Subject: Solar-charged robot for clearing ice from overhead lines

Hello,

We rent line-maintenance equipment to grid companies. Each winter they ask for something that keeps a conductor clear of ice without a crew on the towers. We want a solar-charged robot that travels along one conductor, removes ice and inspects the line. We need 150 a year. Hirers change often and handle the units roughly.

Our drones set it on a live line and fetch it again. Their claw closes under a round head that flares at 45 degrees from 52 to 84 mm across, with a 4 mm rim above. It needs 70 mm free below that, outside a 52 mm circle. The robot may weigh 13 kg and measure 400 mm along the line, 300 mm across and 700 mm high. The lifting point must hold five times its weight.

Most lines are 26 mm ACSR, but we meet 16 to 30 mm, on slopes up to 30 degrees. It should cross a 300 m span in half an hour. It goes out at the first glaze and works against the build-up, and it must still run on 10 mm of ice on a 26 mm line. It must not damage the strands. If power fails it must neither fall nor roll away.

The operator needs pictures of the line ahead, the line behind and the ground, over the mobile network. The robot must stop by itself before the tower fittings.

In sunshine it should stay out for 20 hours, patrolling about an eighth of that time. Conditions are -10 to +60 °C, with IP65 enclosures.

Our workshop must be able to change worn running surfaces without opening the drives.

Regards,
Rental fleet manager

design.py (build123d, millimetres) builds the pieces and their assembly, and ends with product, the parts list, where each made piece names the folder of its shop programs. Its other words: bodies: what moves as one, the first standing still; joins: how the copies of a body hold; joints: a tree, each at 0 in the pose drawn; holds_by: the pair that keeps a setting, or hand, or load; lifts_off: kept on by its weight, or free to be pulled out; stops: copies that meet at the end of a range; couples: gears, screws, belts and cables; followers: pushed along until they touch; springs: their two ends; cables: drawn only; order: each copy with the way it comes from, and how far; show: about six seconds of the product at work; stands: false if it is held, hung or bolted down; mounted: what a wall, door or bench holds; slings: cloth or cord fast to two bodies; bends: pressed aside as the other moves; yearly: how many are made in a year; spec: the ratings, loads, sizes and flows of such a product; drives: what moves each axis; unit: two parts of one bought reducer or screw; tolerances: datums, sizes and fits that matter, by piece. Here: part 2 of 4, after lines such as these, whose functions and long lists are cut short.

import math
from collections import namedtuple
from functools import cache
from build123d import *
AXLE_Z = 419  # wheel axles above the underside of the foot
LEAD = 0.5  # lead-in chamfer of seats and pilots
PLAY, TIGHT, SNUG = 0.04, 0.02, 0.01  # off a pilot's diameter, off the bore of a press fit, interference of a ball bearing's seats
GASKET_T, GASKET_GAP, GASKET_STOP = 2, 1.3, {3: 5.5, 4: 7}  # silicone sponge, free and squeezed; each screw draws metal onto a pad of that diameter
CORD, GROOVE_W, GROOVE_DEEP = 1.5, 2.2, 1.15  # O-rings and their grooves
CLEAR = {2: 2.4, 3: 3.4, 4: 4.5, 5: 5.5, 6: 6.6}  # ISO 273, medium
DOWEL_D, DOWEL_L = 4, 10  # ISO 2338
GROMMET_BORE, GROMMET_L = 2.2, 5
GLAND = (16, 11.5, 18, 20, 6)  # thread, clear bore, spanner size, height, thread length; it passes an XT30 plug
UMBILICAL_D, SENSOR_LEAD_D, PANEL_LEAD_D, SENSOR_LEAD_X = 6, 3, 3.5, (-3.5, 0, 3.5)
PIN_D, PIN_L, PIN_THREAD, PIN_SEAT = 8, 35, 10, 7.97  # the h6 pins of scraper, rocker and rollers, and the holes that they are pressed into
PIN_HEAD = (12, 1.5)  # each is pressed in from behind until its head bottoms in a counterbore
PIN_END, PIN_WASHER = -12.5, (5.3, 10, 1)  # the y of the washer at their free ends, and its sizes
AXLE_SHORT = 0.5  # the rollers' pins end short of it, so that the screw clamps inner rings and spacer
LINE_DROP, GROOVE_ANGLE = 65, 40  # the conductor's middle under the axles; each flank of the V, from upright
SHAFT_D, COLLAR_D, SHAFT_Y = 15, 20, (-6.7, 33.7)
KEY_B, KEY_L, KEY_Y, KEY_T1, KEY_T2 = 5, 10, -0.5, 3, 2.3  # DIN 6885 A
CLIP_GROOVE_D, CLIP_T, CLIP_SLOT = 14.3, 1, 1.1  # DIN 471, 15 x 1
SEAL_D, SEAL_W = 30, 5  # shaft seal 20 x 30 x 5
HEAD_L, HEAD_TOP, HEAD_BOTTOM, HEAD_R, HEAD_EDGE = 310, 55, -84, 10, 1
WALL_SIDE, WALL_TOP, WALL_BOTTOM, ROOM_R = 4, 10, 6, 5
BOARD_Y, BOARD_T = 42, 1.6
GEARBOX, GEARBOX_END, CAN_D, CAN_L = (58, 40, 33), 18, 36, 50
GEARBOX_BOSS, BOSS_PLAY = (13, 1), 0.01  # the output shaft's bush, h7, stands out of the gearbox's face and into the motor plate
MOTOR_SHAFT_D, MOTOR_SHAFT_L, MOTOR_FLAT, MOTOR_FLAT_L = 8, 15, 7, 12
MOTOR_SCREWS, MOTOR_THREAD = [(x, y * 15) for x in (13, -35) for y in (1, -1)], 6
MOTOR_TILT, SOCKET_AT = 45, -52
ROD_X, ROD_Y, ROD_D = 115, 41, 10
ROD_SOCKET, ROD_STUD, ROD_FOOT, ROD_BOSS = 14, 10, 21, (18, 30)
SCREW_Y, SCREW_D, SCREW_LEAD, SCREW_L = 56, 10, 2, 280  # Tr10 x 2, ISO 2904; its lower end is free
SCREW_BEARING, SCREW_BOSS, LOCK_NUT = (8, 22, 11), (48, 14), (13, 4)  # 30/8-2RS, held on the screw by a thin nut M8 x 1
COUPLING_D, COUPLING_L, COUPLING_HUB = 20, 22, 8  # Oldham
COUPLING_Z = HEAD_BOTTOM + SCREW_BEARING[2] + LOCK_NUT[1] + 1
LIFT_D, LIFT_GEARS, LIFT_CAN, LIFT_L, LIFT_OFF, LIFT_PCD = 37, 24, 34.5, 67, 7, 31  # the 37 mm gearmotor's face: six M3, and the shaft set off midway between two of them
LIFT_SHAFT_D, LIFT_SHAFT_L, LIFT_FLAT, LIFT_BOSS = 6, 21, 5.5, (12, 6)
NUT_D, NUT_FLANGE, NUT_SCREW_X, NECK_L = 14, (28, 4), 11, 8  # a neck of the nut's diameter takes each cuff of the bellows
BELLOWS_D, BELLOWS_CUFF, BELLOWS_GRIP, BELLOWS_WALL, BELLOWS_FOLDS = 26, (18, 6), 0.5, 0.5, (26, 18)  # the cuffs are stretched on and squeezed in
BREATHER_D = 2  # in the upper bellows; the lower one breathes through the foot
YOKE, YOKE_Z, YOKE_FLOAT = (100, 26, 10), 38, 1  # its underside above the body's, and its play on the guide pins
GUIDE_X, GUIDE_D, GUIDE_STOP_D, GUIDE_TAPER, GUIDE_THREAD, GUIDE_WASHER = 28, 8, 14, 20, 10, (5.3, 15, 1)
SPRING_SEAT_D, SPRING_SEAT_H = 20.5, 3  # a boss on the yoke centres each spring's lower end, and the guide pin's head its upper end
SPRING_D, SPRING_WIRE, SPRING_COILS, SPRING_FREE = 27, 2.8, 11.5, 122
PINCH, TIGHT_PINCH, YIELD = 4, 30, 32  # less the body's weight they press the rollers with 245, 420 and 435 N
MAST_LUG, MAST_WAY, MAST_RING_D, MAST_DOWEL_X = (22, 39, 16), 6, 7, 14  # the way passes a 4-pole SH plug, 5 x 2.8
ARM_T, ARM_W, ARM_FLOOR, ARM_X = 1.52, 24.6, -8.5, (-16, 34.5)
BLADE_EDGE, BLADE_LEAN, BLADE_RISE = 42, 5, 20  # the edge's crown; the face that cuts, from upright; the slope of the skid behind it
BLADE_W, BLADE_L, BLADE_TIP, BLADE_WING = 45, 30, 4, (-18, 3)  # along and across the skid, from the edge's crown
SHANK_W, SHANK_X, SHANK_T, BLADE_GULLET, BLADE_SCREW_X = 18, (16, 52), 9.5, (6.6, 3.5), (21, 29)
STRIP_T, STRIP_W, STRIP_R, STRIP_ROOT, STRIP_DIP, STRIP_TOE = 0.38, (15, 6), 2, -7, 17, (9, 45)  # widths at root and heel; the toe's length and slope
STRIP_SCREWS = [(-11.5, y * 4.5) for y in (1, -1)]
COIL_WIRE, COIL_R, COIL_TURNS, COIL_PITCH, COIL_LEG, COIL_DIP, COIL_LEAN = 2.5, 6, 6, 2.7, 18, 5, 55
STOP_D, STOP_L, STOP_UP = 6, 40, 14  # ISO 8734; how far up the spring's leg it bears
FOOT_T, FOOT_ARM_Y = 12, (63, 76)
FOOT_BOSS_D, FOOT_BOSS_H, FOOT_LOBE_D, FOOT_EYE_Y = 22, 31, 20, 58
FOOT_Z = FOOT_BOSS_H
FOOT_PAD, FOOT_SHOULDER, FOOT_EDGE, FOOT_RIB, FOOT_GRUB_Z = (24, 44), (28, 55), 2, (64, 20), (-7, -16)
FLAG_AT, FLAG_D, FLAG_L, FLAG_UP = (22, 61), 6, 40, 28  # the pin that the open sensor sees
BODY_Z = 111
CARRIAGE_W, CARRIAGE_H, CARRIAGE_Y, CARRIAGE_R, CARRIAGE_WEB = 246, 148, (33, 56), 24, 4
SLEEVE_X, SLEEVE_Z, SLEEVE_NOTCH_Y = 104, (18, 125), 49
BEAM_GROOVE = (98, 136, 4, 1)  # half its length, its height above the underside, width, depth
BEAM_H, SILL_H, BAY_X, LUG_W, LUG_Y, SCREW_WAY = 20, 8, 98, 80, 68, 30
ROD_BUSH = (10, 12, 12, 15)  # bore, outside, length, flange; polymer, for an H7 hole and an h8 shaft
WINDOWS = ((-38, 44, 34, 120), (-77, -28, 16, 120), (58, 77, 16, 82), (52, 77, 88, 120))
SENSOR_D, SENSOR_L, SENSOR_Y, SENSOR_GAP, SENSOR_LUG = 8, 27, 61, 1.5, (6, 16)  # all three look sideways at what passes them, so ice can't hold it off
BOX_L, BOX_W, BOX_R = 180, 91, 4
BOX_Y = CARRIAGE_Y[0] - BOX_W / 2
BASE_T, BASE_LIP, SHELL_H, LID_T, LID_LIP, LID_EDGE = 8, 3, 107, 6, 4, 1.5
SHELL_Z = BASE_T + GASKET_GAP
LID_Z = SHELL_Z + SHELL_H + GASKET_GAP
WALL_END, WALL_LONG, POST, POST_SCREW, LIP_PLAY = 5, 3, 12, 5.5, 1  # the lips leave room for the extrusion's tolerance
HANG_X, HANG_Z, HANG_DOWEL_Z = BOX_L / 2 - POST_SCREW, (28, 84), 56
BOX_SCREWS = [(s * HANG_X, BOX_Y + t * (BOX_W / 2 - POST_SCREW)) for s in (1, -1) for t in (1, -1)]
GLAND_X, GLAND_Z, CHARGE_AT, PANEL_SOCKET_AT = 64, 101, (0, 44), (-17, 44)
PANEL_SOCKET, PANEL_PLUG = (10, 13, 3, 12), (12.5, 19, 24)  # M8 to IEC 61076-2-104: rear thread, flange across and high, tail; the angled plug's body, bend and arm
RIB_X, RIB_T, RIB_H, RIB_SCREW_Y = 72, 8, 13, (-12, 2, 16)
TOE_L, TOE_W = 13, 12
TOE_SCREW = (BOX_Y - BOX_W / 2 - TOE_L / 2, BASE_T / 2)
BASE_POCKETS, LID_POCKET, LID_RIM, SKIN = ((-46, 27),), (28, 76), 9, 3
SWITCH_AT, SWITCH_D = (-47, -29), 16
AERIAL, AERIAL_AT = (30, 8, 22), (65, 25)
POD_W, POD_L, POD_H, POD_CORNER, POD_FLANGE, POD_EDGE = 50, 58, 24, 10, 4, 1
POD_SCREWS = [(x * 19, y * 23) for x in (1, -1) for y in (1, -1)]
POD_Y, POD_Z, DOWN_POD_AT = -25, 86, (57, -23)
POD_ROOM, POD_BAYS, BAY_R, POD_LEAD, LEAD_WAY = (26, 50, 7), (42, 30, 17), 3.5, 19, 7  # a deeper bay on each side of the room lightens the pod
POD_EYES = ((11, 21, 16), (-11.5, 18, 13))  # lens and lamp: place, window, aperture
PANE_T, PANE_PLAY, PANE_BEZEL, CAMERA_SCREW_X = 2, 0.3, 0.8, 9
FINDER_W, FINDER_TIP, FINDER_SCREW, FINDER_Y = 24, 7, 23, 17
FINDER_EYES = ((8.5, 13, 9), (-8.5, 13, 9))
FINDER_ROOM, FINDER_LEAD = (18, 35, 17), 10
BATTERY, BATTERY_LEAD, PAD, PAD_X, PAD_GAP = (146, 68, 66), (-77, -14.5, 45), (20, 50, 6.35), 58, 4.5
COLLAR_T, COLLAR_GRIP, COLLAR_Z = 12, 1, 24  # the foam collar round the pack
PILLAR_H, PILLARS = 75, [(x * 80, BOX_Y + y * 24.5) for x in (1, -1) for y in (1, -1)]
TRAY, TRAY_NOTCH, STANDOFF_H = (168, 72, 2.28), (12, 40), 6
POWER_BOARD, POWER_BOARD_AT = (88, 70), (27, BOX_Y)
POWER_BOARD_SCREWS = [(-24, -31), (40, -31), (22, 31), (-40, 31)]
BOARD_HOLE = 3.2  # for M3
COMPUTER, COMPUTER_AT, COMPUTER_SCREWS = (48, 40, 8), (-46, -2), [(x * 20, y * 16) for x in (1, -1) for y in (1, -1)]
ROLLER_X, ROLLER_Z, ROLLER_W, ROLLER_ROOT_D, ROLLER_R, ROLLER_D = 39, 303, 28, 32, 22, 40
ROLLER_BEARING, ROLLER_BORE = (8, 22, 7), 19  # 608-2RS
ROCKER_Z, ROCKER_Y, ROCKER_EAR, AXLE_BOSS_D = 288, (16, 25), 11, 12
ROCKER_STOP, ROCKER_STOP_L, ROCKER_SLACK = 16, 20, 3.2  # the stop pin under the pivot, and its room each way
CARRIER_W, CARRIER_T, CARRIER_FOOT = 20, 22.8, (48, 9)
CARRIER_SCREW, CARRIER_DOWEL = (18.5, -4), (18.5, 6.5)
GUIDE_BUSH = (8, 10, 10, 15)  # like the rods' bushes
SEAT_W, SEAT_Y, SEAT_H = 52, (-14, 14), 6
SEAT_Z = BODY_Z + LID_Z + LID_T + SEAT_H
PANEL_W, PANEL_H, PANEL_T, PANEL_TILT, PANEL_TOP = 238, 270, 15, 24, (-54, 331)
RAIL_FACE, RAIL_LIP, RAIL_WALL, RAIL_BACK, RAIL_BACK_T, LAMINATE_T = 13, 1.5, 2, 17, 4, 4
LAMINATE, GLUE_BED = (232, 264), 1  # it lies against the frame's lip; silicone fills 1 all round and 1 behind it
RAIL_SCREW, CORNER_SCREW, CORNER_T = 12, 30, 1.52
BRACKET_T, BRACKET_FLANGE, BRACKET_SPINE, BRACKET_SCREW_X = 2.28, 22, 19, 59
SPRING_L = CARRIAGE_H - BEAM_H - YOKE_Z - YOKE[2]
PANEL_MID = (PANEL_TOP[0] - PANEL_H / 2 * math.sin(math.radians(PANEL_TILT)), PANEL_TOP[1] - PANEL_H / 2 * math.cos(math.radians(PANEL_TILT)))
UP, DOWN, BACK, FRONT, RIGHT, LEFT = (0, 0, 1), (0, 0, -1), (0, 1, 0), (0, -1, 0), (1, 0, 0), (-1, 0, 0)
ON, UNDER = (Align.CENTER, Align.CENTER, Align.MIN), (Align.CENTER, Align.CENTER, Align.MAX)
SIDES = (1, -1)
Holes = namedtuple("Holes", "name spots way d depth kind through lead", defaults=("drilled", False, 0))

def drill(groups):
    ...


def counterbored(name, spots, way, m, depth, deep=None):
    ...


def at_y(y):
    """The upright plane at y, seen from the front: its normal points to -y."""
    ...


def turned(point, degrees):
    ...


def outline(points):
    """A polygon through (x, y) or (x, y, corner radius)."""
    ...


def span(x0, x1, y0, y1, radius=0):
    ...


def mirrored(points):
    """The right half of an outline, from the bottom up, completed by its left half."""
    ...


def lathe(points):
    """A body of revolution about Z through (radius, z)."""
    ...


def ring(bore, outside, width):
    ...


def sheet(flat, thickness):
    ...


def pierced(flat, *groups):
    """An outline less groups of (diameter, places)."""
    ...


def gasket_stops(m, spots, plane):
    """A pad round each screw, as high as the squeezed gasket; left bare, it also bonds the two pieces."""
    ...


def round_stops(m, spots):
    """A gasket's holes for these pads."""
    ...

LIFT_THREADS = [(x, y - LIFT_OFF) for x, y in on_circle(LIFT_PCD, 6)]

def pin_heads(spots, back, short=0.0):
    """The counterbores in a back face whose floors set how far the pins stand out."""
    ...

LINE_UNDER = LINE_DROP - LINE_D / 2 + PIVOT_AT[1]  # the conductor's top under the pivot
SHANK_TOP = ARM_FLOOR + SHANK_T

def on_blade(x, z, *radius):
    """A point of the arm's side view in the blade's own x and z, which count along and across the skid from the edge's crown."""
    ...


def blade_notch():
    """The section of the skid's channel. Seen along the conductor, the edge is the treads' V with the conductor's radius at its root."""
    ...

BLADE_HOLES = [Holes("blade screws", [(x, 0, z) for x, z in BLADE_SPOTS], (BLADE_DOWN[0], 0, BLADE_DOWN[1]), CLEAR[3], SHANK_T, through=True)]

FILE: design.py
@cache
def make_scraper_blade():
    """Acetal: harder than ice and softer than the strands. Its edge cuts the V in which the treads run, so they follow it down to the metal.

    Toward -x it trails: drag lifts it against its spring, so it takes a layer of 10 to 15 mm2 and never asks over 50 N, which the treads
    pass on ice at a friction of 0.1. Toward +x the skid leads. Either way it rides over a square step of 7 mm with under 100 N.
    """
    (wide, high), half, lean = BLADE_GULLET, BLADE_W / 2, math.tan(math.radians(BLADE_LEAN))
    gullet = (ARM_X[1], ARM_X[1] + wide)  # room for the chips and the bonding strip's toe
    side = [on_blade(SHANK_X[0], ARM_FLOOR), on_blade(gullet[0], ARM_FLOOR), *[on_blade(x, ARM_FLOOR + high, wide / 2 - 0.05) for x in gullet], on_blade(gullet[1], (BLADE_EDGE - gullet[1]) / lean - LINE_UNDER),
            on_blade(BLADE_EDGE + half * lean, -LINE_UNDER - half), (BLADE_L, -half), (BLADE_L, BLADE_WING[1]), on_blade(SHANK_X[1], SHANK_TOP), on_blade(SHANK_X[0], SHANK_TOP)]
    shoulder = BLADE_L - (half - BLADE_TIP / 2) / math.tan(math.radians(GROOVE_ANGLE))
    with BuildPart() as blade:
        extrude(at_y(0) * outline(side), half, both=True)
        extrude(Plane.YZ * outline(mirrored([(half, BLADE_WING[0]), (half, BLADE_WING[1]), (SHANK_W / 2, BLADE_WING[1]), (SHANK_W / 2, BLADE_W)])), BLADE_W, both=True, mode=Mode.INTERSECT)
        extrude(Plane.YZ * blade_notch(), BLADE_W, both=True, mode=Mode.SUBTRACT)
        for s in SIDES:  # the skid's point fits into the front wheel's groove
            extrude(outline([(shoulder, s * half), (BLADE_L, s * BLADE_TIP / 2), (BLADE_L, s * half)]), BLADE_W, both=True, mode=Mode.SUBTRACT)
        drill(BLADE_HOLES)
    return blade.part


STRIP_BENDS = (STRIP_DIP, STRIP_DIP + STRIP_TOE[1])
STRIP_LEG = (LINE_UNDER + ARM_FLOOR - ARM_T - (2 * STRIP_R + STRIP_T) * (1 - math.cos(math.radians(STRIP_DIP))) - STRIP_T) / math.sin(math.radians(STRIP_DIP))
STRIP_HEEL = STRIP_ROOT + STRIP_LEG * math.cos(math.radians(STRIP_DIP))


def make_bonding_strip():
    """Touches the conductor before the wheels do. Its heel lies close to the blade's edge, so it presses over the arm's whole sink; z = 0 is the arm's underside.

    The charging current goes through it, the arm, the scraper's spring and the stop pin into the head, and past every bearing.
    While it rides on ice, the blade, which conducts, keeps the bond where it has bared the metal.
    """
    r, (root, heel) = STRIP_R + STRIP_T / 2, STRIP_W
    with BuildPart() as strip:
        with BuildSketch(Plane.XZ):
            with BuildLine():
                run = Line((ARM_X[0], -STRIP_T / 2), (STRIP_ROOT, -STRIP_T / 2))
                for angle, length in ((-STRIP_BENDS[0], STRIP_LEG), (STRIP_BENDS[1], STRIP_TOE[0])):
                    arc = JernArc(run @ 1, run % 1, r, angle)
                    run = Line(arc @ 1, arc @ 1 + (arc % 1) * length)
            trace(line_width=STRIP_T)
        extrude(amount=root / 2, both=True)
        for s in SIDES:
            extrude(outline([(STRIP_ROOT + STRIP_R, s * root / 2), (STRIP_HEEL, s * heel / 2), (BLADE_EDGE, s * heel / 2), (BLADE_EDGE, s * root / 2)]), LINE_UNDER, both=True, mode=Mode.SUBTRACT)
        drill([Holes("strip screws", [(*p, 0) for p in STRIP_SCREWS], DOWN, CLEAR[3], STRIP_T)])
    return strip.part


COIL_WRAP = 360 * COIL_TURNS + 90 + COIL_LEAN - COIL_DIP
COIL_L = COIL_PITCH * COIL_WRAP / 360
COIL_ENTRY, COIL_UP = turned((-COIL_R, 0), -COIL_LEAN), turned((0, 1), -COIL_LEAN)
COIL_EXIT = turned((0, -COIL_R), -COIL_DIP)
COIL_TAIL = (COIL_EXIT[1] - ARM_FLOOR - COIL_WIRE / 2 * math.cos(math.radians(COIL_DIP))) / math.sin(math.radians(COIL_DIP))
COIL_TIP = tuple(p + q for p, q in zip(COIL_EXIT, turned((COIL_TAIL, 0), -COIL_DIP)))


def make_scraper_spring():
    """Torsion spring: the upper leg bears on the stop pin, the other on the channel's floor."""
    with BuildPart() as spring:
        with Locations((0, 0, -COIL_WIRE / 2)):
            add(ring(2 * COIL_R - COIL_WIRE, 2 * COIL_R + COIL_WIRE, COIL_L + COIL_WIRE))
        with Locations(Plane((*COIL_ENTRY, 0), z_dir=(*COIL_UP, 0))):
            Cylinder(COIL_WIRE / 2 - 0.005, COIL_LEG, align=ON)
        with Locations(Plane((*COIL_EXIT, COIL_L), z_dir=(*turned((1, 0), -COIL_DIP), 0))):
            Cylinder(COIL_WIRE / 2 - 0.005, COIL_TAIL, align=ON)
    return spring.part


# ================================================================ foot and carriage
FOOT_HOLES = [
    Holes("rod sockets", [(s * ROD_X, ROD_Y, 0) for s in SIDES], DOWN, ROD_D + 0.03, ROD_FOOT, "bored", lead=LEAD),
    Holes("bellows seat", [(0, SCREW_Y, 0)], DOWN, BELLOWS_CUFF[0] - BELLOWS_GRIP, FOOT_T, "flat", True, LEAD),
    Holes("flag", [(*FLAG_AT, 0)], DOWN, FLAG_D - TIGHT, FOOT_T, "reamed", True, 0.3),
    *[Holes("pinch screws", [(s * (ROD_X + FOOT_BOSS_D / 2 + LEAD), ROD_Y, z) for z in FOOT_GRUB_Z], (-s, 0, 0), 4, (FOOT_BOSS_D - ROD_D) / 2 + 2 * LEAD, "tapped", True) for s in SIDES],
    Holes("lanyard eyes", [(s * ROD_X, FOOT_EYE_Y, 0) for s in SIDES], DOWN, 5, FOOT_RIB[1], through=True),
    *counterbored("rod screws", [(s * ROD_X, ROD_Y, -FOOT_BOSS_H) for s in SIDES], UP, 5, FOOT_BOSS_H - ROD_FOOT),
]


def make_foot():
    """Ties the rods together and holds the lower bellows, which drains through it; its pad is the body's lower stop."""
    lobe, front, back = FOOT_LOBE_D / 2, *FOOT_ARM_Y
    with BuildPart() as foot:
        extrude(outline(mirrored([(FOOT_PAD[0] / 2, FOOT_PAD[1], 3), (*FOOT_SHOULDER, 2), (FOOT_SHOULDER[0], front, 3.5), (ROD_X - lobe, front, ROOM_R + 2), (ROD_X - lobe, ROD_Y), (ROD_X + lobe, ROD_Y), (ROD_X + lobe, back, lobe)])), FOOT_T, dir=DOWN)
        with Locations(*[(s * ROD_X, ROD_Y) for s in SIDES]):
            Cylinder(FOOT_BOSS_D / 2, FOOT_BOSS_H, align=UNDER)
        chamfer(foot.edges().group_by(Axis.Z)[0], FOOT_EDGE)
        for s in SIDES:
            extrude(outline([(s * ROD_X - lobe, ROD_Y), (s * ROD_X + lobe, ROD_Y), (s * ROD_X + lobe, FOOT_RIB[0], 4), (s * ROD_X - lobe, FOOT_RIB[0], 4)]), FOOT_RIB[1], dir=DOWN)
        drill(FOOT_HOLES)
    return foot.part


WEB_BACK = CARRIAGE_Y[0] + CARRIAGE_WEB
HANG_SPOTS = [(s * HANG_X, z) for s in SIDES for z in HANG_Z]
# x of its face, and z. Open: sees the flag 2 above the lower stop. Clamp: loses the yoke at PINCH, so a broken lead also stops the lift. Tight: sees the yoke's top arrive.
SENSOR_SPOTS = [(FLAG_AT[0] + FLAG_D / 2 + SENSOR_GAP, FLAG_UP - 2), *[(YOKE[0] / 2 + SENSOR_GAP, YOKE_Z + up) for up in (PINCH, YOKE[2] + TIGHT_PINCH)]]
CARRIAGE_HOLES = [
    Holes("body screws", [(x, CARRIAGE_Y[0], z) for x, z in HANG_SPOTS], BACK, CLEAR[4], CARRIAGE_WEB, through=True),
    Holes("body dowels", [(s * HANG_X, CARRIAGE_Y[0], HANG_DOWEL_Z) for s in SIDES], BACK, DOWEL_D + 0.03, CARRIAGE_WEB, "reamed", True, 0.3),
    Holes("rod bushes", [(s * ROD_X, ROD_Y, SLEEVE_Z[1]) for s in SIDES], DOWN, ROD_BUSH[1], SLEEVE_Z[1] - SLEEVE_Z[0], "reamed", True),
    *counterbored("guide pins", [(s * GUIDE_X, SCREW_Y, CARRIAGE_H) for s in SIDES], DOWN, 5, BEAM_H, 8.5),
]
CARRIAGE_JIG_HOLES = [
    *[Holes("lead-ins", [(s * ROD_X, ROD_Y, z) for s in SIDES], way, ROD_BUSH[1], 1, lead=LEAD) for z, way in zip(SLEEVE_Z, (UP, DOWN))],
    Holes("sensors", [(x + SENSOR_LUG[0], SENSOR_Y, z) for x, z in SENSOR_SPOTS], LEFT, SENSOR_D, SENSOR_LUG[0], "tapped", True),
]


@cache
def make_carriage():
    """The body's back plate, with a sleeve for each rod. Its beam rests on the springs, and the lead screw passes it in its bellows."""
    half, (front, back), beam = CARRIAGE_W / 2, CARRIAGE_Y, CARRIAGE_H - BEAM_H
    with BuildPart() as carriage:
        extrude(at_y(front) * outline(mirrored([(BOX_L / 2, 0, 3), (SLEEVE_X, SLEEVE_Z[0], 7), (half, SLEEVE_Z[0], 1.5), (half, CARRIAGE_H, CARRIAGE_R)])), back - front, dir=BACK)
        extrude(at_y(back) * span(-LUG_W / 2, LUG_W / 2, beam, CARRIAGE_H), LUG_Y - back, dir=BACK)
        extrude(at_y(WEB_BACK) * outline(mirrored([(BAY_X - SILL_H - 2, SILL_H, 7), (BAY_X, SILL_H + 12, 7), (BAY_X, beam, 7)])), LUG_Y, dir=BACK, mode=Mode.SUBTRACT)
        extrude(at_y(SCREW_Y - SCREW_WAY / 2) * span(-SCREW_WAY / 2, SCREW_WAY / 2, 0, CARRIAGE_H), SCREW_WAY, dir=BACK, mode=Mode.SUBTRACT)
        with BuildSketch(at_y(front)):
            for window in WINDOWS:
                add(span(*window, 7))
        extrude(amount=CARRIAGE_WEB, dir=BACK, mode=Mode.SUBTRACT)
        for x, z in SENSOR_SPOTS:
            extrude(at_y(WEB_BACK) * span(x, x + SENSOR_LUG[0], z - SENSOR_LUG[1] / 2, z + SENSOR_LUG[1] / 2 - 1, 1), LUG_Y - WEB_BACK, dir=BACK)
        for s in SIDES:
            extrude(at_y(front) * span(s * SLEEVE_X, s * CARRIAGE_W, SLEEVE_Z[1], 2 * CARRIAGE_H, 3.5), SLEEVE_NOTCH_Y - front, dir=BACK, mode=Mode.SUBTRACT)
            extrude(at_y(WEB_BACK) * span(s * (LUG_W / 2 + 3), s * BAY_X, beam + 4, CARRIAGE_H - 4, 5), back, dir=BACK, mode=Mode.SUBTRACT)
        with BuildSketch(at_y(front)):
            with Locations((0, BEAM_GROOVE[1])):
                SlotOverall(2 * BEAM_GROOVE[0], BEAM_GROOVE[2])
        extrude(amount=BEAM_GROOVE[3], dir=BACK, mode=Mode.SUBTRACT)
        drill(CARRIAGE_HOLES + CARRIAGE_JIG_HOLES)
    return carriage.part


YOKE_H = YOKE[2] + SPRING_SEAT_H
YOKE_HOLES = [
    Holes("nut seat", [(0, 0, YOKE[2])], DOWN, NUT_D + 0.1, YOKE[2], "flat", True, 0.3),
    Holes("guide pins", [(s * GUIDE_X, 0, YOKE_H) for s in SIDES], DOWN, GUIDE_D + YOKE_FLOAT, YOKE_H, through=True, lead=LEAD),
    *counterbored("nut screws", [(s * NUT_SCREW_X, 0, YOKE[2]) for s in SIDES], DOWN, 3, YOKE[2], 4),
]


def make_nut_yoke():
    """Lifts the body through the springs. It floats on their guide pins, so that the body's tilt can't cock the nut.
    Its ends stand well out past the springs, so that the sensors see the yoke alone."""
    with BuildPart() as yoke:
        extrude(span(-YOKE[0] / 2, YOKE[0] / 2, -YOKE[1] / 2, YOKE[1] / 2, 3), YOKE[2])
        with Locations(*[(s * GUIDE_X, 0, YOKE[2]) for s in SIDES]):
            Cylinder(SPRING_SEAT_D / 2, SPRING_SEAT_H, align=ON)
        chamfer(yoke.edges().group_by(Axis.Z)[-1], LEAD)
        drill(YOKE_HOLES)
    return yoke.part


GUIDE_L = YOKE[2] + SPRING_L


def make_guide_pin():
    """Its shoulder ends the springs' travel, and the washer under it holds their preload. The coils slide up a taper onto its head."""
    r, stop, seat, shoulder = GUIDE_D / 2, GUIDE_STOP_D / 2, SPRING_SEAT_D / 2, YOKE_H + YIELD
    with BuildPart() as pin:
        add(lathe([(0, 0), (r - LEAD, 0), (r, LEAD), (r, shoulder), (stop, shoulder), (seat, shoulder + GUIDE_TAPER), (seat, GUIDE_L - LEAD), (seat - LEAD, GUIDE_L), (0, GUIDE_L)]))
        drill([Holes("threads", [(0, 0, z)], way, 5, GUIDE_THREAD, "tapped") for z, way in ((0, UP), (GUIDE_L, DOWN))])
    return pin.part


def make_roller_spring():
    return ring(SPRING_D - 2 * SPRING_WIRE, SPRING_D, SPRING_L)


# ================================================================ body
BOX_FRONT, BOX_BACK = BOX_Y - BOX_W / 2, BOX_Y + BOX_W / 2


def box_outline():
    return span(-BOX_L / 2, BOX_L / 2, BOX_FRONT, BOX_BACK, BOX_R)


@cache
def box_room(shrunk=0.0):
    """The shell's hollow, between its four screw posts."""
    with BuildSketch() as room:
        add(span(WALL_END - BOX_L / 2, BOX_L / 2 - WALL_END, BOX_FRONT + WALL_LONG, BOX_BACK - WALL_LONG))
        with Locations(*[(s * BOX_L / 2, y) for s in SIDES for y in (BOX_FRONT, BOX_BACK)]):
            RectangleRounded(2 * POST, 2 * POST, 3.5, mode=Mode.SUBTRACT)
        offset(amount=-1 - shrunk)
        offset(amount=1)
    return room.sketch


def shell_section():
    with BuildSketch() as section:
        add(box_outline())
        add(box_room(), mode=Mode.SUBTRACT)
    return section.sketch


def on_ends(y, z, offsets, s):
    return [(s * BOX_L / 2, y + u, z - SHELL_Z + v) for u, v in offsets]

SHELL_HOLES = [
    *[Holes("base and lid screws", [(*p, z) for p in BOX_SCREWS], way, 4, 10.5, "tapped") for z, way in ((0, UP), (SHELL_H, DOWN))],
    Holes("carriage screws", [(x, BOX_BACK, z - SHELL_Z) for x, z in HANG_SPOTS], FRONT, 4, 7.2, "tapped"),
    Holes("carriage dowels", [(s * HANG_X, BOX_BACK, HANG_DOWEL_Z - SHELL_Z) for s in SIDES], FRONT, DOWEL_D - TIGHT, DOWEL_L - CARRIAGE_WEB, "reamed", lead=0.3),
    Holes("glands", [(s * GLAND_X, BOX_BACK, GLAND_Z - SHELL_Z) for s in SIDES], FRONT, GLAND[0] + 0.5, WALL_LONG, through=True),
    Holes("charging socket", on_ends(*CHARGE_AT, [(0, 0)], -1), RIGHT, 12, WALL_END, "tapped", True),
    Holes("panel socket", on_ends(*PANEL_SOCKET_AT, [(0, 0)], -1), RIGHT, PANEL_SOCKET[0], WALL_END, "tapped", True),
    Holes("vent", [(0, BOX_FRONT, GLAND_Z - SHELL_Z)], BACK, 4, WALL_LONG, "tapped", True),
    *[holes for s in SIDES for holes in (
        Holes("pod screws", on_ends(POD_Y, POD_Z, POD_SCREWS, s) + on_ends(FINDER_Y, POD_Z, [(0, t * FINDER_SCREW) for t in SIDES], s), (-s, 0, 0), 3, WALL_END, "tapped", True),
        Holes("camera lead", on_ends(POD_Y, POD_Z, [(0, POD_LEAD)], s), (-s, 0, 0), LEAD_WAY, WALL_END, through=True),
        Holes("range finder lead", on_ends(FINDER_Y, POD_Z, [(0, FINDER_LEAD)], s), (-s, 0, 0), MAST_WAY, WALL_END, through=True))],
]


@cache
def make_body_shell():
    """A length of extruded profile."""
    with BuildPart() as shell:
        extrude(shell_section(), SHELL_H)
        drill(SHELL_HOLES)
    return shell.part


def body_gasket_blank():
    return pierced(shell_section(), round_stops(4, BOX_SCREWS))


def make_body_gasket():
    return sheet(body_gasket_blank(), GASKET_T)


BASE_TOP = BASE_T + BASE_LIP
BASE_HOLES = [
    *counterbored("shell screws", [(*p, 0) for p in BOX_SCREWS], UP, 4, SHELL_Z),
    Holes("pod screws", [(DOWN_POD_AT[0] + v, DOWN_POD_AT[1] + u, 0) for u, v in POD_SCREWS], UP, 3, 6, "tapped"),
    Holes("camera lead", [(DOWN_POD_AT[0] + POD_LEAD, DOWN_POD_AT[1], 0)], UP, LEAD_WAY, BASE_TOP, through=True),
    Holes("aerial", [(*AERIAL_AT, 0)], UP, 6, BASE_TOP, "tapped", True),
    Holes("pillars", [(*p, BASE_TOP) for p in PILLARS], DOWN, 3, 7, "tapped"),
    *[Holes("bracket screw", [(s * RIB_X, *TOE_SCREW)], (-s, 0, 0), 4, TOE_W, "tapped", True) for s in SIDES],
]


@cache
def make_body_base():
    with BuildPart() as base:
        toe = [(RIB_X - TOE_W, BOX_FRONT, 3.5), (RIB_X - TOE_W, BOX_FRONT - TOE_L, 1), (RIB_X, BOX_FRONT - TOE_L, 1), (RIB_X, BOX_FRONT, 1.6)]
        extrude(outline(mirrored(toe + [(BOX_L / 2, BOX_FRONT, BOX_R), (BOX_L / 2, BOX_BACK, BOX_R)])), BASE_T)
        extrude(Plane.XY.offset(BASE_T) * box_room(LIP_PLAY), BASE_LIP)
        chamfer(base.edges().group_by(Axis.Z)[-1], LEAD)
        gasket_stops(4, BOX_SCREWS, Plane.XY.offset(BASE_T))
        for x0, x1 in BASE_POCKETS:
            extrude(Plane.XY.offset(SKIN) * span(x0, x1, BOX_FRONT + LID_RIM, BOX_BACK - LID_RIM, 5), BASE_TOP, mode=Mode.SUBTRACT)
        drill(BASE_HOLES)
    return base.part


RIB_SCREW_Z = LID_T + RIB_H / 2 + 0.5
LID_HOLES = [
    Holes("shell screws", [(*p, LID_T) for p in BOX_SCREWS], DOWN, CLEAR[4], LID_T + GASKET_GAP, through=True),
    Holes("carrier screws", [(s * CARRIER_SCREW[0], CARRIER_SCREW[1], LID_T + SEAT_H) for s in SIDES], DOWN, 5, 8.3, "tapped"),
    Holes("carrier dowels", [(s * CARRIER_DOWEL[0], CARRIER_DOWEL[1], LID_T + SEAT_H) for s in SIDES], DOWN, DOWEL_D - TIGHT, DOWEL_L / 2, "reamed", lead=0.3),
    Holes("main switch", [(*SWITCH_AT, LID_T)], DOWN, SWITCH_D + 0.3, SKIN, "flat", True),
    *[Holes("bracket screws", [(s * RIB_X, y, RIB_SCREW_Z) for y in RIB_SCREW_Y], (-s, 0, 0), 4, RIB_T, "tapped", True) for s in SIDES],
]


@cache
def make_body_lid():
    """Carries the rollers on its seat and the panel brackets on its ribs."""
    with BuildPart() as lid:
        extrude(box_outline(), LID_T)
        chamfer(lid.faces().sort_by(Axis.Z)[-1].edges(), LID_EDGE)
        extrude(box_room(LIP_PLAY), -LID_LIP)
        chamfer(lid.edges().group_by(Axis.Z)[0], LEAD)
        gasket_stops(4, BOX_SCREWS, Plane.XY.offset(-GASKET_GAP))
        extrude(span(-LID_POCKET[1], LID_POCKET[1], BOX_FRONT + LID_RIM, BOX_BACK - LID_RIM, 5), -LID_LIP, mode=Mode.SUBTRACT)
        extrude(Plane.XY.offset(LID_T) * span(-SEAT_W / 2, SEAT_W / 2, *SEAT_Y, 5), SEAT_H)
        for s in SIDES:
            extrude(Plane.XY.offset(LID_T) * span(s * (RIB_X - RIB_T), s * RIB_X, RIB_SCREW_Y[0] - 12, RIB_SCREW_Y[-1] + 10, 2), RIB_H)
            extrude(Plane.XY.offset(LID_T - SKIN) * span(s * LID_POCKET[0], s * LID_POCKET[1], BOX_FRONT + LID_RIM, BOX_BACK - LID_RIM, 5), SKIN - LID_T, mode=Mode.SUBTRACT)
        drill(LID_HOLES)
    return lid.part


def eye_holes(eyes):
    """For each eye a seat for its window, and the aperture behind it."""
    return [holes for y, pane, aperture in eyes for holes in (Holes("aperture", [(0, y, POD_H)], DOWN, aperture, POD_H - POD_ROOM[2], "flat", True), Holes("window seat", [(0, y, POD_H)], DOWN, pane, PANE_T, "flat", lead=PANE_BEZEL))]


POD_HOLES = [
    *eye_holes(POD_EYES),
    Holes("pod screws", [(*p, POD_FLANGE) for p in POD_SCREWS], DOWN, CLEAR[3], POD_FLANGE + GASKET_GAP, through=True),
    Holes("camera screws", [(s * CAMERA_SCREW_X, -1, POD_ROOM[2]) for s in SIDES], UP, 2, 5.2, "tapped"),
]


def pod_outline():
    return span(-POD_W / 2, POD_W / 2, -POD_L / 2, POD_L / 2, 4)


def pod_room():
    with BuildSketch() as room:
        RectangleRounded(*POD_ROOM[:2], ROOM_R)
        RectangleRounded(*POD_BAYS[:2], BAY_R)
    return room.sketch


@cache
def make_camera_pod():
    """One pod serves the front, the rear and the downward camera; its corners are cut away for the screws."""
    w, l, c = POD_W / 2, POD_L / 2, POD_CORNER
    with BuildPart() as pod:
        extrude(pod_outline(), POD_FLANGE)
        with BuildSketch(Plane.XY.offset(POD_FLANGE)):
            add(outline(mirrored([(w - c, -l), (w, c - l), (w, l - c), (w - c, l)])))
            for x, y in POD_SCREWS:
                with Locations(Location((x + math.copysign(2, x), y + math.copysign(2, y)), math.copysign(45, x * y))):
                    SlotCenterToCenter(4 * math.sqrt(2), 7, mode=Mode.SUBTRACT)
        extrude(amount=POD_H - POD_FLANGE)
        extrude(pod_room(), POD_ROOM[2], mode=Mode.SUBTRACT)
        for s in SIDES:
            extrude(span(s * POD_ROOM[0] / 2, s * POD_BAYS[0] / 2, -POD_BAYS[1] / 2, POD_BAYS[1] / 2, BAY_R), POD_BAYS[2], mode=Mode.SUBTRACT)
        gasket_stops(3, POD_SCREWS, Plane.XY.offset(-GASKET_GAP))
        drill(POD_HOLES)
    return pod.part


def pod_gasket_blank():
    with BuildSketch() as blank:
        add(pierced(pod_outline(), round_stops(3, POD_SCREWS)))
        add(pod_room(), mode=Mode.SUBTRACT)
    return blank.sketch


def make_pod_gasket():
    return sheet(pod_gasket_blank(), GASKET_T)


FINDER_SPOTS = [(0, s * FINDER_SCREW) for s in SIDES]
FINDER_HOLES = [*eye_holes(FINDER_EYES), *counterbored("pod screws", [(*p, POD_H) for p in FINDER_SPOTS], DOWN, 3, POD_H + GASKET_GAP, POD_H - 13.5)]


def finder_outline():
    shoulder = FINDER_ROOM[1] / 2
    return outline(mirrored([(FINDER_TIP - 2, -POD_L / 2, 5), (FINDER_W / 2, -shoulder, 12), (FINDER_W / 2, shoulder, 12), (FINDER_TIP - 2, POD_L / 2, 5)]))


def finder_room(shrunk=0.0):
    return span(shrunk - FINDER_ROOM[0] / 2, FINDER_ROOM[0] / 2 - shrunk, shrunk - FINDER_ROOM[1] / 2, FINDER_ROOM[1] / 2 - shrunk, 5)


def make_finder_pod():
    with BuildPart() as pod:
        extrude(finder_outline(), POD_H)
        chamfer(pod.faces().sort_by(Axis.Z)[-1].edges(), POD_EDGE)
        extrude(finder_room(), FINDER_ROOM[2], mode=Mode.SUBTRACT)
        gasket_stops(3, FINDER_SPOTS, Plane.XY.offset(-GASKET_GAP))
        drill(FINDER_HOLES)
    return pod.part


def finder_gasket_blank():
    """It also presses the range finder into its pod."""
    return pierced(finder_outline(), round_stops(3, FINDER_SPOTS), (MAST_WAY, [(0, FINDER_LEAD)]))


def make_finder_gasket():
    return sheet(finder_gasket_blank(), GASKET_T)


def battery_pad_blank():
    return span(-PAD[0] / 2, PAD[0] / 2, -PAD[1] / 2, PAD[1] / 2, 2)


def make_battery_pad():
    return sheet(battery_pad_blank(), PAD[2])


RISERS = [(80, DOWN_POD_AT[1]), (AERIAL_AT[0], BOX_BACK - WALL_LONG - 3.5)]  # where the leads of ground camera and aerial pass the pack


def battery_collar_blank():
    """Keeps the pack off the walls and pillars; it is notched for these and for the leads."""
    x, y = BATTERY[0] / 2 - COLLAR_GRIP, BATTERY[1] / 2 - COLLAR_GRIP
    with BuildSketch() as blank:
        add(box_room())
        add(span(-x, x, BOX_Y - y, BOX_Y + y, 1), mode=Mode.SUBTRACT)
        for spot in PILLARS + RISERS:
            with Locations(Location(spot, 90 if spot == RISERS[-1] else 0 if spot[0] > 0 else 180) * Pos(POST / 2, 0)):
                SlotCenterToCenter(POST, 6.5 if spot in PILLARS else 4, mode=Mode.SUBTRACT)
    return blank.sketch


def make_battery_collar():
    return sheet(battery_collar_blank(), COLLAR_T)


STANDOFF_SPOTS = [(POWER_BOARD_AT[0] + x, POWER_BOARD_AT[1] + y) for x, y in POWER_BOARD_SCREWS]
COMPUTER_SPOTS = [(COMPUTER_AT[0] + x, COMPUTER_AT[1] + y) for x, y in COMPUTER_SCREWS]
TRAY_HOLES = [Holes("module screws", [(*p, 0) for p in STANDOFF_SPOTS + COMPUTER_SPOTS], UP, CLEAR[3], TRAY[2], through=True, lead=1.75)]


def tray_blank():
    """Holds the battery down and carries the electronics, with no screw head under it; the leads from below rise through its notches."""
    half, notch = TRAY[0] / 2, TRAY_NOTCH[1] / 2
    side = [(half - POST, -TRAY[1] / 2, 2), (half, 8 - TRAY[1] / 2, 1), (half, -notch, 1), (half - TRAY_NOTCH[0], -notch, 2)]
    points = mirrored([(x, BOX_Y + y, r) for x, y, r in side] + [(x, BOX_Y - y, r) for x, y, r in reversed(side)])
    return pierced(outline(points), (CLEAR[3], PILLARS))


def make_tray():
    with BuildPart() as tray:
        extrude(tray_blank(), TRAY[2])
        drill(TRAY_HOLES)
    return tray.part


def power_board_blank():
    return pierced(span(-POWER_BOARD[0] / 2, POWER_BOARD[0] / 2, -POWER_BOARD[1] / 2, POWER_BOARD[1] / 2, 2), (BOARD_HOLE, POWER_BOARD_SCREWS))


def make_power_board():
    return sheet(power_board_blank(), BOARD_T)


# ================================================================ pinch rollers
PIVOT_UP, AXLE_UP = ROCKER_Z - SEAT_Z, ROLLER_Z - ROCKER_Z
CARRIER_HOLES = [
    Holes("bushes", [(0, -CARRIER_T / 2, PIVOT_UP)], BACK, GUIDE_BUSH[1], CARRIER_T, "reamed", True, LEAD),
    Holes("stop", [(0, -CARRIER_T / 2, PIVOT_UP - ROCKER_STOP)], BACK, STOP_D + 2 * ROCKER_SLACK, CARRIER_T, through=True),
    Holes("foot screws", [(s * CARRIER_SCREW[0], CARRIER_SCREW[1], 0) for s in SIDES], UP, CLEAR[5], CARRIER_FOOT[1], through=True),
    Holes("dowels", [(s * CARRIER_DOWEL[0], CARRIER_DOWEL[1], 0) for s in SIDES], UP, DOWEL_D + 0.03, CARRIER_FOOT[1], "reamed", True, 0.3),
]


def make_roller_carrier():
    """The post on the lid in which the rocker turns."""
    foot, half = CARRIER_FOOT, CARRIER_W / 2
    with BuildPart() as carrier:
        extrude(at_y(0) * outline(mirrored([(foot[0] / 2, 0), (foot[0] / 2, foot[1], 1), (half, foot[1], 3.5), (half, PIVOT_UP + half, half - 1)])), CARRIER_T / 2, both=True)
        drill(CARRIER_HOLES + [Holes("lead-in", [(0, CARRIER_T / 2, PIVOT_UP)], FRONT, GUIDE_BUSH[1], LEAD, lead=LEAD)])
    return carrier.part


ROCKER_PINS = [(ROLLER_X, AXLE_UP), (-ROLLER_X, AXLE_UP), (0, 0)]
ROCKER_HOLES = [
    Holes("pins", [(x, -PIN_END, z) for x, z in ROCKER_PINS], BACK, PIN_SEAT, ROCKER_Y[1] + PIN_END, "reamed", True, 0.3),
    Holes("stop pin", [(0, ROCKER_Y[0], -ROCKER_STOP)], BACK, STOP_D - TIGHT, ROCKER_Y[1] - ROCKER_Y[0], "reamed", True, 0.3),
    pin_heads(ROCKER_PINS[:2], ROCKER_Y[1], AXLE_SHORT),
    pin_heads(ROCKER_PINS[2:], ROCKER_Y[1]),
]


def make_roller_rocker():
    """Shares the pinch between both rollers, and lets each climb a step of ice with half of it."""
    ear, tail = ROCKER_EAR, -ROCKER_STOP - STOP_D
    with BuildPart() as rocker:
        arm = [(7, tail, 5), (14, -8, 10), (ROLLER_X + ear, AXLE_UP - ear, ear - 1), (ROLLER_X + ear, AXLE_UP + ear, ear - 1), (ROLLER_X - ear, AXLE_UP + ear, ear - 1), (ROLLER_X - ear - 4, ear - 1, 5)]
        extrude(at_y(ROCKER_Y[0]) * outline(mirrored(arm)), ROCKER_Y[1] - ROCKER_Y[0], dir=BACK)
        with BuildSketch(at_y(ROCKER_Y[0])):
            with Locations(*ROCKER_PINS):
                Circle(AXLE_BOSS_D / 2)
        extrude(amount=ROCKER_Y[0] + PIN_END)
        drill(ROCKER_HOLES)
    return rocker.part


ROLLER_SEAT = -PIN_END - ROLLER_BEARING[2]  # each bearing's inner face, from the middle


def make_roller():
    seat, end = (ROLLER_BEARING[1] - SNUG) / 2, ROLLER_W / 2
    bore = [(seat + LEAD, end), (seat, end - LEAD), (seat, ROLLER_SEAT), (ROLLER_BORE / 2, ROLLER_SEAT)]
    with BuildPart() as roller:
        add(lathe([(ROLLER_D / 2, -end), (ROLLER_D / 2, end), *bore, *[(r, -z) for r, z in reversed(bore)]]))
        with BuildSketch(Plane.XZ):
            with Locations((ROLLER_ROOT_D / 2 + ROLLER_R, 0)):
                Circle(ROLLER_R)
        revolve(axis=Axis.Z, mode=Mode.SUBTRACT)
    return roller.part


def make_roller_spacer():
    """As long as the roller's waist: the end screw's pull goes through it from one inner ring to the other, and not through the balls."""
    return ring(PIN_D + 0.1, AXLE_BOSS_D, 2 * ROLLER_SEAT)


# ================================================================ solar panel
def rail_section():
    """The frame's profile: x inward from the outer edge, y outward from the front."""
    slot = RAIL_LIP + LAMINATE_T + GLUE_BED
    return outline([(0, 0, 0.8), (RAIL_FACE, 0), (RAIL_FACE, -RAIL_LIP), (RAIL_WALL, -RAIL_LIP), (RAIL_WALL, -slot), (RAIL_FACE, -slot), (RAIL_FACE, -slot - RAIL_LIP), (RAIL_WALL, -slot - RAIL_LIP),
                    (RAIL_WALL, RAIL_BACK_T - PANEL_T), (RAIL_BACK, RAIL_BACK_T - PANEL_T), (RAIL_BACK, -PANEL_T), (0, -PANEL_T, 0.8)])


def rail_holes(length):
    corners = [Holes("corner screws", [(s * (length / 2 - CORNER_SCREW), RAIL_SCREW, -PANEL_T) for s in SIDES], UP, 3, RAIL_BACK_T, "tapped", True)]
    return corners + [Holes("bracket screws", [(s * BRACKET_SCREW_X, RAIL_SCREW, -PANEL_T) for s in SIDES], UP, 3, RAIL_BACK_T, "tapped", True)] * (length == PANEL_W)


def rail(length):
    with BuildPart() as bar:
        extrude(Plane.YZ * rail_section(), length / 2, both=True)
        extrude(outline([(-length / 2, 0), (length / 2, 0), (0, length / 2)]), -PANEL_T, mode=Mode.INTERSECT)
        drill(rail_holes(length))
    return bar.part


def make_cross_rail():
    return rail(PANEL_W)


def make_side_rail():
    return rail(PANEL_H)


CORNER_SPOTS = [(CORNER_SCREW, RAIL_SCREW), (RAIL_SCREW, CORNER_SCREW)]


def corner_plate_blank():
    end, edge = CORNER_SCREW + 8, 3
    return pierced(outline([(edge, edge, 2), (end, edge, 2), (end, RAIL_BACK, 2), (RAIL_BACK, end, 2), (edge, end, 2)]), (CLEAR[3], CORNER_SPOTS))


def make_corner_plate():
    return sheet(corner_plate_blank(), CORNER_T)


def behind_panel(y, z):
    """A point of the body's side view, as its distance up the panel from the middle and behind the panel's back."""
    up, behind = turned((z - PANEL_MID[1], y - PANEL_MID[0]), -PANEL_TILT)
    return up, behind - PANEL_T


BRACKET_L = PANEL_H - 8
BRACKET_FLANGE_SPOTS = [(s * (PANEL_H / 2 - RAIL_SCREW), RIB_X - BRACKET_SCREW_X) for s in SIDES]


def bracket_web():
    """A spine along the panel, an arm to the lid's rib and a strut to the base's toe."""
    rib, toe, top, end = BODY_Z + LID_Z + RIB_SCREW_Z, BODY_Z + TOE_SCREW[1], BRACKET_L / 2, RIB_SCREW_Y[-1] + 8
    spine = lambda z: ((z - PANEL_MID[1] + (PANEL_T + BRACKET_SPINE) * math.sin(math.radians(PANEL_TILT))) / math.cos(math.radians(PANEL_TILT)), BRACKET_SPINE)
    points = [(-top, 0), (top, 0), (top, 14, 3), (*behind_panel(RIB_SCREW_Y[0] - 18, rib + 6), 8), (*behind_panel(end, rib + 6), 3), (*behind_panel(end, rib - 6), 3), (*behind_panel(BOX_FRONT - 2, rib - 6), 1.5),
              (*spine(rib - 30), 6), (*spine(toe + 22), 6), (*behind_panel(BOX_FRONT - 1.7, toe + 7), 3), (*behind_panel(BOX_FRONT - 1.7, toe - 7), 3), (*spine(toe - 7), 6), (-top, BRACKET_SPINE, 3)]
    return pierced(outline(points), (CLEAR[4], [behind_panel(y, rib) for y in RIB_SCREW_Y] + [behind_panel(TOE_SCREW[0], toe)]))


def make_left_bracket():
    """The web lies on z = 0; the flange under the panel folds to -z."""
    t, reach = BRACKET_T, PANEL_W
    with BuildPart() as bracket:
        with BuildSketch(Plane.YZ):
            add(outline([(0, t, 2 * t), (0, t - BRACKET_FLANGE), (t, t - BRACKET_FLANGE), (t, 0, t), (reach, 0), (reach, t)]))
        extrude(amount=BRACKET_L / 2, both=True)
        extrude(bracket_web(), BRACKET_FLANGE, both=True, mode=Mode.INTERSECT)
        drill([Holes("rail screws", [(x, 0, -z) for x, z in BRACKET_FLANGE_SPOTS], BACK, CLEAR[3], t)])
    return bracket.part


def make_right_bracket():
    with BuildPart() as bracket:
        add(mirror(make_left_bracket(), Plane.XY, mode=Mode.PRIVATE))
    return bracket.part


# ================================================================ bought parts
KEYS = {2: 1.5, 3: 2.5, 4: 3, 5: 4, 6: 5}


def socket(across, top, deep):
    extrude(Plane.XY.offset(top) * hexagon(across), -deep, mode=Mode.SUBTRACT)


def hexagon(across):
    with BuildSketch() as flat:
        RegularPolygon(across / 2, 6, major_radius=False)
    return flat.sketch


def shank(d, length):
    return [(0, -length), (0.38 * d, -length), (d / 2, 0.12 * d - length)]


@cache
def make_cap_screw(d, length):
    """ISO 4762."""
    r = {2: 3.8, 3: 5.5, 4: 7, 5: 8.5}[d] / 2
    with BuildPart() as screw:
        add(lathe([*shank(d, length), (d / 2, 0), (r, 0), (r, 0.9 * d), (r - 0.1 * d, d), (0, d)]))
        socket(KEYS[d], d, 0.55 * d)
    return screw.part


@cache
def make_button_screw(d, length):
    """ISO 7380."""
    r, high = {3: 5.7, 4: 7.6, 5: 9.5, 6: 10.5}[d] / 2, 0.55 * d
    with BuildPart() as screw:
        with BuildSketch(Plane.XZ):
            with BuildLine():
                Polyline((0.42 * d, high), (0, high), *shank(d, length), (d / 2, 0), (r, 0), (r, 0.15 * high))
                RadiusArc((r, 0.15 * high), (0.42 * d, high), -1.1 * d)
            make_face()
        revolve(axis=Axis.Z)
        socket({3: 2, 4: 2.5, 5: 3, 6: 4}[d], high, 0.6 * high)
    return screw.part


def make_countersunk_screw(d, length):
    """ISO 10642."""
    with BuildPart() as screw:
        add(lathe([*shank(d, length), (d / 2, -0.62 * d), (1.12 * d, 0), (0, 0)]))
        socket(KEYS[d] - 0.5, 0, 0.4 * d)
    return screw.part


def make_set_screw(d, length):
    """ISO 4026."""
    with BuildPart() as screw:
        add(lathe([*shank(d, length), (d / 2, 0), (0, 0)]))
        socket(d / 2, 0, 0.4 * d)
    return screw.part


def make_dowel(d, length):
    return lathe([(0, 0), (0.4 * d, 0), (d / 2, 0.1 * d), (d / 2, length - 0.1 * d), (0.4 * d, length), (0, length)])


def make_inner_ring(bore, outside, width):
    return ring(bore, bore + 0.32 * (outside - bore), width)


def make_outer_ring(bore, outside, width):
    inner, seal = (bore + 0.32 * (outside - bore)) / 2 + 0.05, (bore + 0.7 * (outside - bore)) / 2
    return lathe([(inner, 0.3), (seal, 0.3), (seal, 0), (outside / 2, 0), (outside / 2, width), (seal, width), (seal, width - 0.3), (inner, width - 0.3)])


def make_bush(bore, outside, length, flange):
    """It stands on z = 0 with its flange, 1 thick, under that; the seat closes it to a running fit."""
    inside, r = bore / 2 + 0.025, (outside + TIGHT) / 2
    return lathe([(inside, -1), (flange / 2, -1), (flange / 2, 0), (r, 0), (r, length - 1.5), (r - 0.3, length - 1), (inside, length - 1)])


def make_axle_pin():
    """Its tapped end lies on z = 0."""
    r, head, back = PIN_D / 2, PIN_HEAD[0] / 2, -PIN_L - PIN_HEAD[1]
    with BuildPart() as pin:
        add(lathe([(0, back), (head, back), (head, -PIN_L), (r, -PIN_L), (r, -0.3), (r - 0.3, 0), (0, 0)]))
        drill([Holes("thread", [(0, 0, 0)], DOWN, 5, PIN_THREAD, "tapped")])
    return pin.part


def make_o_ring(bore):
    with BuildPart() as o_ring:
        Torus((bore + CORD) / 2, CORD / 2)
    return o_ring.part


def make_shaft_seal():
    r, out = COLLAR_D / 2, SEAL_D / 2
    return lathe([(r + 1, 0), (out, 0), (out, SEAL_W - 0.4), (out - 0.4, SEAL_W), (out - 1.3, SEAL_W), (out - 1.3, 1.4), (r + 2, 1.4), (r + 2, SEAL_W - 0.4), (r + 1, SEAL_W - 0.4), (r, 3.6)])


def make_circlip():
    inner = CLIP_GROOVE_D / 2
    with BuildPart() as clip:
        with BuildSketch():
            with Locations((0, 0.4)):
                Circle(inner + 1.8)
            add(span(-5, 5, -inner - 3, -inner / 2, 1.5))
            Circle(inner, mode=Mode.SUBTRACT)
            add(span(-1.6, 1.6, -2 * inner, 0), mode=Mode.SUBTRACT)
            with Locations((-3.3, -inner - 1.2), (3.3, -inner - 1.2)):
                Circle(0.85, mode=Mode.SUBTRACT)
        extrude(amount=CLIP_T)
    return clip.part


def make_key():
    with BuildPart() as key:
        with BuildSketch():
            SlotOverall(KEY_L, KEY_B)
        extrude(amount=KEY_B)
    return key.part


def make_wheel_gearbox():
    """Its face lies on z = 0, the shaft points to +z and the motor lies at -x."""
    with BuildPart() as gearbox:
        extrude(span(GEARBOX_END - GEARBOX[0], GEARBOX_END, -GEARBOX[1] / 2, GEARBOX[1] / 2, 3), -GEARBOX[2])
        Cylinder(GEARBOX_BOSS[0] / 2, GEARBOX_BOSS[1], align=ON)
        drill([Holes("shaft", [(0, 0, GEARBOX_BOSS[1])], DOWN, MOTOR_SHAFT_D + 0.06, GEARBOX[2] - 2), Holes("threads", [(*p, 0) for p in MOTOR_SCREWS], DOWN, 4, MOTOR_THREAD)])
    return gearbox.part


def make_wheel_motor():
    """The brushless motor, with its driver and Hall sensors inside and a socket on its side."""
    with BuildPart() as motor:
        add(lathe([(0, 0), (CAN_D / 2, 0), (CAN_D / 2, CAN_L, 2), (0, CAN_L)]))
        with Locations((0, CAN_D / 2, GEARBOX_END - GEARBOX[0] - SOCKET_AT)):
            Box(14, 6, 7)
    return motor.part


def motor_shaft(d, across, length, flat_length, inside):
    with BuildPart() as shaft:
        add(lathe([(0, -inside), (d / 2, -inside), (d / 2, length - 0.4), (d / 2 - 0.4, length), (0, length)]))
        extrude(Plane.XY.offset(length) * span(across - d / 2, d, -d, d), -flat_length, mode=Mode.SUBTRACT)
    return shaft.part


def make_wheel_motor_shaft():
    return motor_shaft(MOTOR_SHAFT_D, MOTOR_FLAT, MOTOR_SHAFT_L, MOTOR_FLAT_L, GEARBOX[2] - 3.05)


def make_lift_motor():
    """Its face lies on z = 0 and the shaft points to +z; the encoder and its socket close the far end."""
    with BuildPart() as motor:
        with Locations((0, -LIFT_OFF)):
            add(lathe([(0, 0), (LIFT_D / 2, 0), (LIFT_D / 2, -LIFT_GEARS), (LIFT_CAN / 2, -LIFT_GEARS), (LIFT_CAN / 2, 10 - LIFT_L, 2), (7, 10 - LIFT_L), (7, -LIFT_L), (0, -LIFT_L)]))
            with Locations((12, 0, 7.5 - LIFT_L)):
                Box(7, 14, 5)
        Cylinder(LIFT_BOSS[0] / 2, LIFT_BOSS[1], align=ON)
        drill([Holes("shaft", [(0, 0, LIFT_BOSS[1])], DOWN, LIFT_SHAFT_D + 0.06, 2 * LIFT_BOSS[1]), Holes("threads", [(*p, 0) for p in LIFT_THREADS], DOWN, 3, 4.5)])
    return motor.part


def make_lift_motor_shaft():
    return motor_shaft(LIFT_SHAFT_D, LIFT_FLAT, LIFT_SHAFT_L, MOTOR_FLAT_L, LIFT_BOSS[1] - 0.05)


ROD_L = AXLE_Z + HEAD_BOTTOM + ROD_SOCKET - FOOT_Z + ROD_FOOT


def make_lead_screw():
    """Its shoulder lies on z = 0; over it stand the bearing's journal, the nut's thread and the flatted tail."""
    r, journal, tail, threaded = SCREW_D / 2, SCREW_BEARING[0] / 2, LIFT_SHAFT_D / 2, COUPLING_Z - HEAD_BOTTOM - 0.2
    top = COUPLING_Z - HEAD_BOTTOM + COUPLING_HUB
    with BuildPart() as screw:
        add(lathe([(0, top), (tail - LEAD, top), (tail, top - LEAD), (tail, threaded), (journal - LEAD, threaded), (journal, threaded - LEAD), (journal, 0), (r, 0), (r, 1 - SCREW_L), (r - 1, -SCREW_L), (0, -SCREW_L)]))
        extrude(Plane.XY.offset(top) * span(-r, r, LIFT_FLAT - tail, r), -COUPLING_HUB, mode=Mode.SUBTRACT)
    return screw.part


def make_lead_nut():
    """Its flange hangs under z = 0."""
    bore, r, low, high = SCREW_D / 2 + 0.03, NUT_D / 2, -NUT_FLANGE[1] - NECK_L, YOKE[2] + NECK_L
    with BuildPart() as nut:
        add(lathe([(bore, low), (r - LEAD, low), (r, low + LEAD), (r, -NUT_FLANGE[1]), (NUT_FLANGE[0] / 2, -NUT_FLANGE[1]), (NUT_FLANGE[0] / 2, 0), (r, 0), (r, high - LEAD), (r - LEAD, high), (bore, high)]))
        drill([Holes("threads", [(s * NUT_SCREW_X, 0, 0) for s in SIDES], DOWN, 3, NUT_FLANGE[1])])
    return nut.part


COUPLING_SCREWS = Holes("set screws", [(0, COUPLING_D / 2, z) for z in (COUPLING_HUB / 2, COUPLING_L - COUPLING_HUB / 2)], FRONT, 4, COUPLING_D / 2)

def make_coupling():
    r, bore, low, high = COUPLING_D / 2, LIFT_SHAFT_D / 2 + 0.01, COUPLING_HUB, COUPLING_L - COUPLING_HUB
    with BuildPart() as coupling:
        add(lathe([(bore + 0.3, 0), (r, 0), (r, low), (r - 0.3, low), (r - 0.3, high), (r, high), (r, COUPLING_L), (bore + 0.3, COUPLING_L), (bore, COUPLING_L - 0.3), (bore, 0.3)]))
        drill([COUPLING_SCREWS])
    return coupling.part


def make_bellows(length, count, breather=False):
    """It stands on z = 0, with a cuff at each end. The breather lies under the lowest fold, where it drains and rain can't enter."""
    (cuff, high), inside = BELLOWS_CUFF, (NUT_D - BELLOWS_GRIP) / 2
    pitch = (length - 2 * high) / count
    folds = [(BELLOWS_D / 2 if k % 2 else inside + 1, high + k * pitch / 2) for k in range(2 * count + 1)]
    with BuildPart() as bellows:
        add(lathe([(inside, 0), (cuff / 2, 0), (cuff / 2, high - 1), *folds, (cuff / 2, length - high + 1), (cuff / 2, length), (inside, length), (inside, length - high),
                   *[(r - BELLOWS_WALL, z) for r, z in reversed(folds)], (inside, high)]))
        if breather:
            drill([Holes("breather", [(0, (cuff + BELLOWS_D) / 4, high)], UP, BREATHER_D, pitch / 2)])
    return bellows.part


def make_guide_rod():
    """Ground shaft with a stud at the top and a tapped hole at the bottom; its upper shoulder lies on z = 0."""
    r = ROD_D / 2
    with BuildPart() as rod:
        add(lathe([(0, ROD_STUD), (2.4, ROD_STUD), (3, ROD_STUD - 0.6), (3, 0), (r - 0.3, 0), (r, -0.3), (r, LEAD - ROD_L), (r - LEAD, -ROD_L), (0, -ROD_L)]))
        drill([Holes("thread", [(0, 0, -ROD_L)], UP, 5, 12)])
        with Locations(*[(0, s * r, ROD_FOOT / 2 - ROD_L) for s in SIDES]):
            Box(ROD_D, 1, 7, mode=Mode.SUBTRACT)  # spanner flats
    return rod.part


def make_gland(m, bore, across, high, thread_length, lead_d, lead_x=(0,)):
    """The hexagon seats on z = 0 and the leads leave along +z."""
    r, insert = m / 2, 7
    with BuildPart() as gland:
        add(lathe([(0, insert), (bore / 2, insert), (bore / 2, -thread_length), (r - 0.6, -thread_length), (r, 0.6 - thread_length), (r, high - 3, 0.1), (r - 1.5, high), (0, high)]))
        for low, top in ((0, 4.6), (insert, high - 4)):
            extrude(Plane.XY.offset(low) * pierced(hexagon(across), (bore, [(0, 0)])), top - low)
        drill([Holes("leads", [(x, 0, high) for x in lead_x], DOWN, lead_d, high)])
    return gland.part


def make_charging_socket():
    """With its screw cap on; the hexagon seats on z = 0, and the lead leaves the side of its back."""
    with BuildPart() as charging:
        add(lathe([(0, -11), (5, -11), (5, -6), (6, -5), (6, 4), (7, 4), (7, 13, 1), (0, 13)]))
        extrude(hexagon(15), 3)
    return charging.part


SOCKET_RING = 6.5  # how far the plug's ring screws onto the socket's M8 x 1 nose


def make_panel_socket():
    """Its flange seats on z = 0 over an O-ring, and the lead leaves the side of its back."""
    m, flange, high, tail = PANEL_SOCKET
    with BuildPart() as inlet:
        add(lathe([(0, -tail), (4, -tail), (4, -WALL_END - 1), (m / 2, -WALL_END), (m / 2, 0), (4, 0), (4, high + SOCKET_RING), (0, high + SOCKET_RING)]))
        extrude(hexagon(flange), high)
    return inlet.part


def make_panel_plug():
    """The mouth of its ring lies on z = 0, and its arm points to +x."""
    d, bend, arm = PANEL_PLUG
    with BuildPart() as plug:
        add(lathe([(4, 0), (5, 0), (5, 11), (d / 2, 11), (d / 2, bend + d / 2, 2), (0, bend + d / 2), (0, SOCKET_RING), (4, SOCKET_RING)]))
        with Locations(Plane((0, 0, bend), z_dir=RIGHT)):
            Cone(d / 2 - 1, PANEL_LEAD_D, arm, align=ON)
    return plug.part


def make_grommet(hole):
    """Slit, so that it goes round a lead whose plug has passed the hole; it lies under z = 0."""
    r = hole / 2 + 0.1
    return lathe([(GROMMET_BORE / 2, 0), (r, 0), (r, LEAD - GROMMET_L), (r - LEAD, -GROMMET_L), (GROMMET_BORE / 2, -GROMMET_L)])


def nut(d, across, thick):
    return sheet(pierced(hexagon(across), (d, [(0, 0)])), thick)
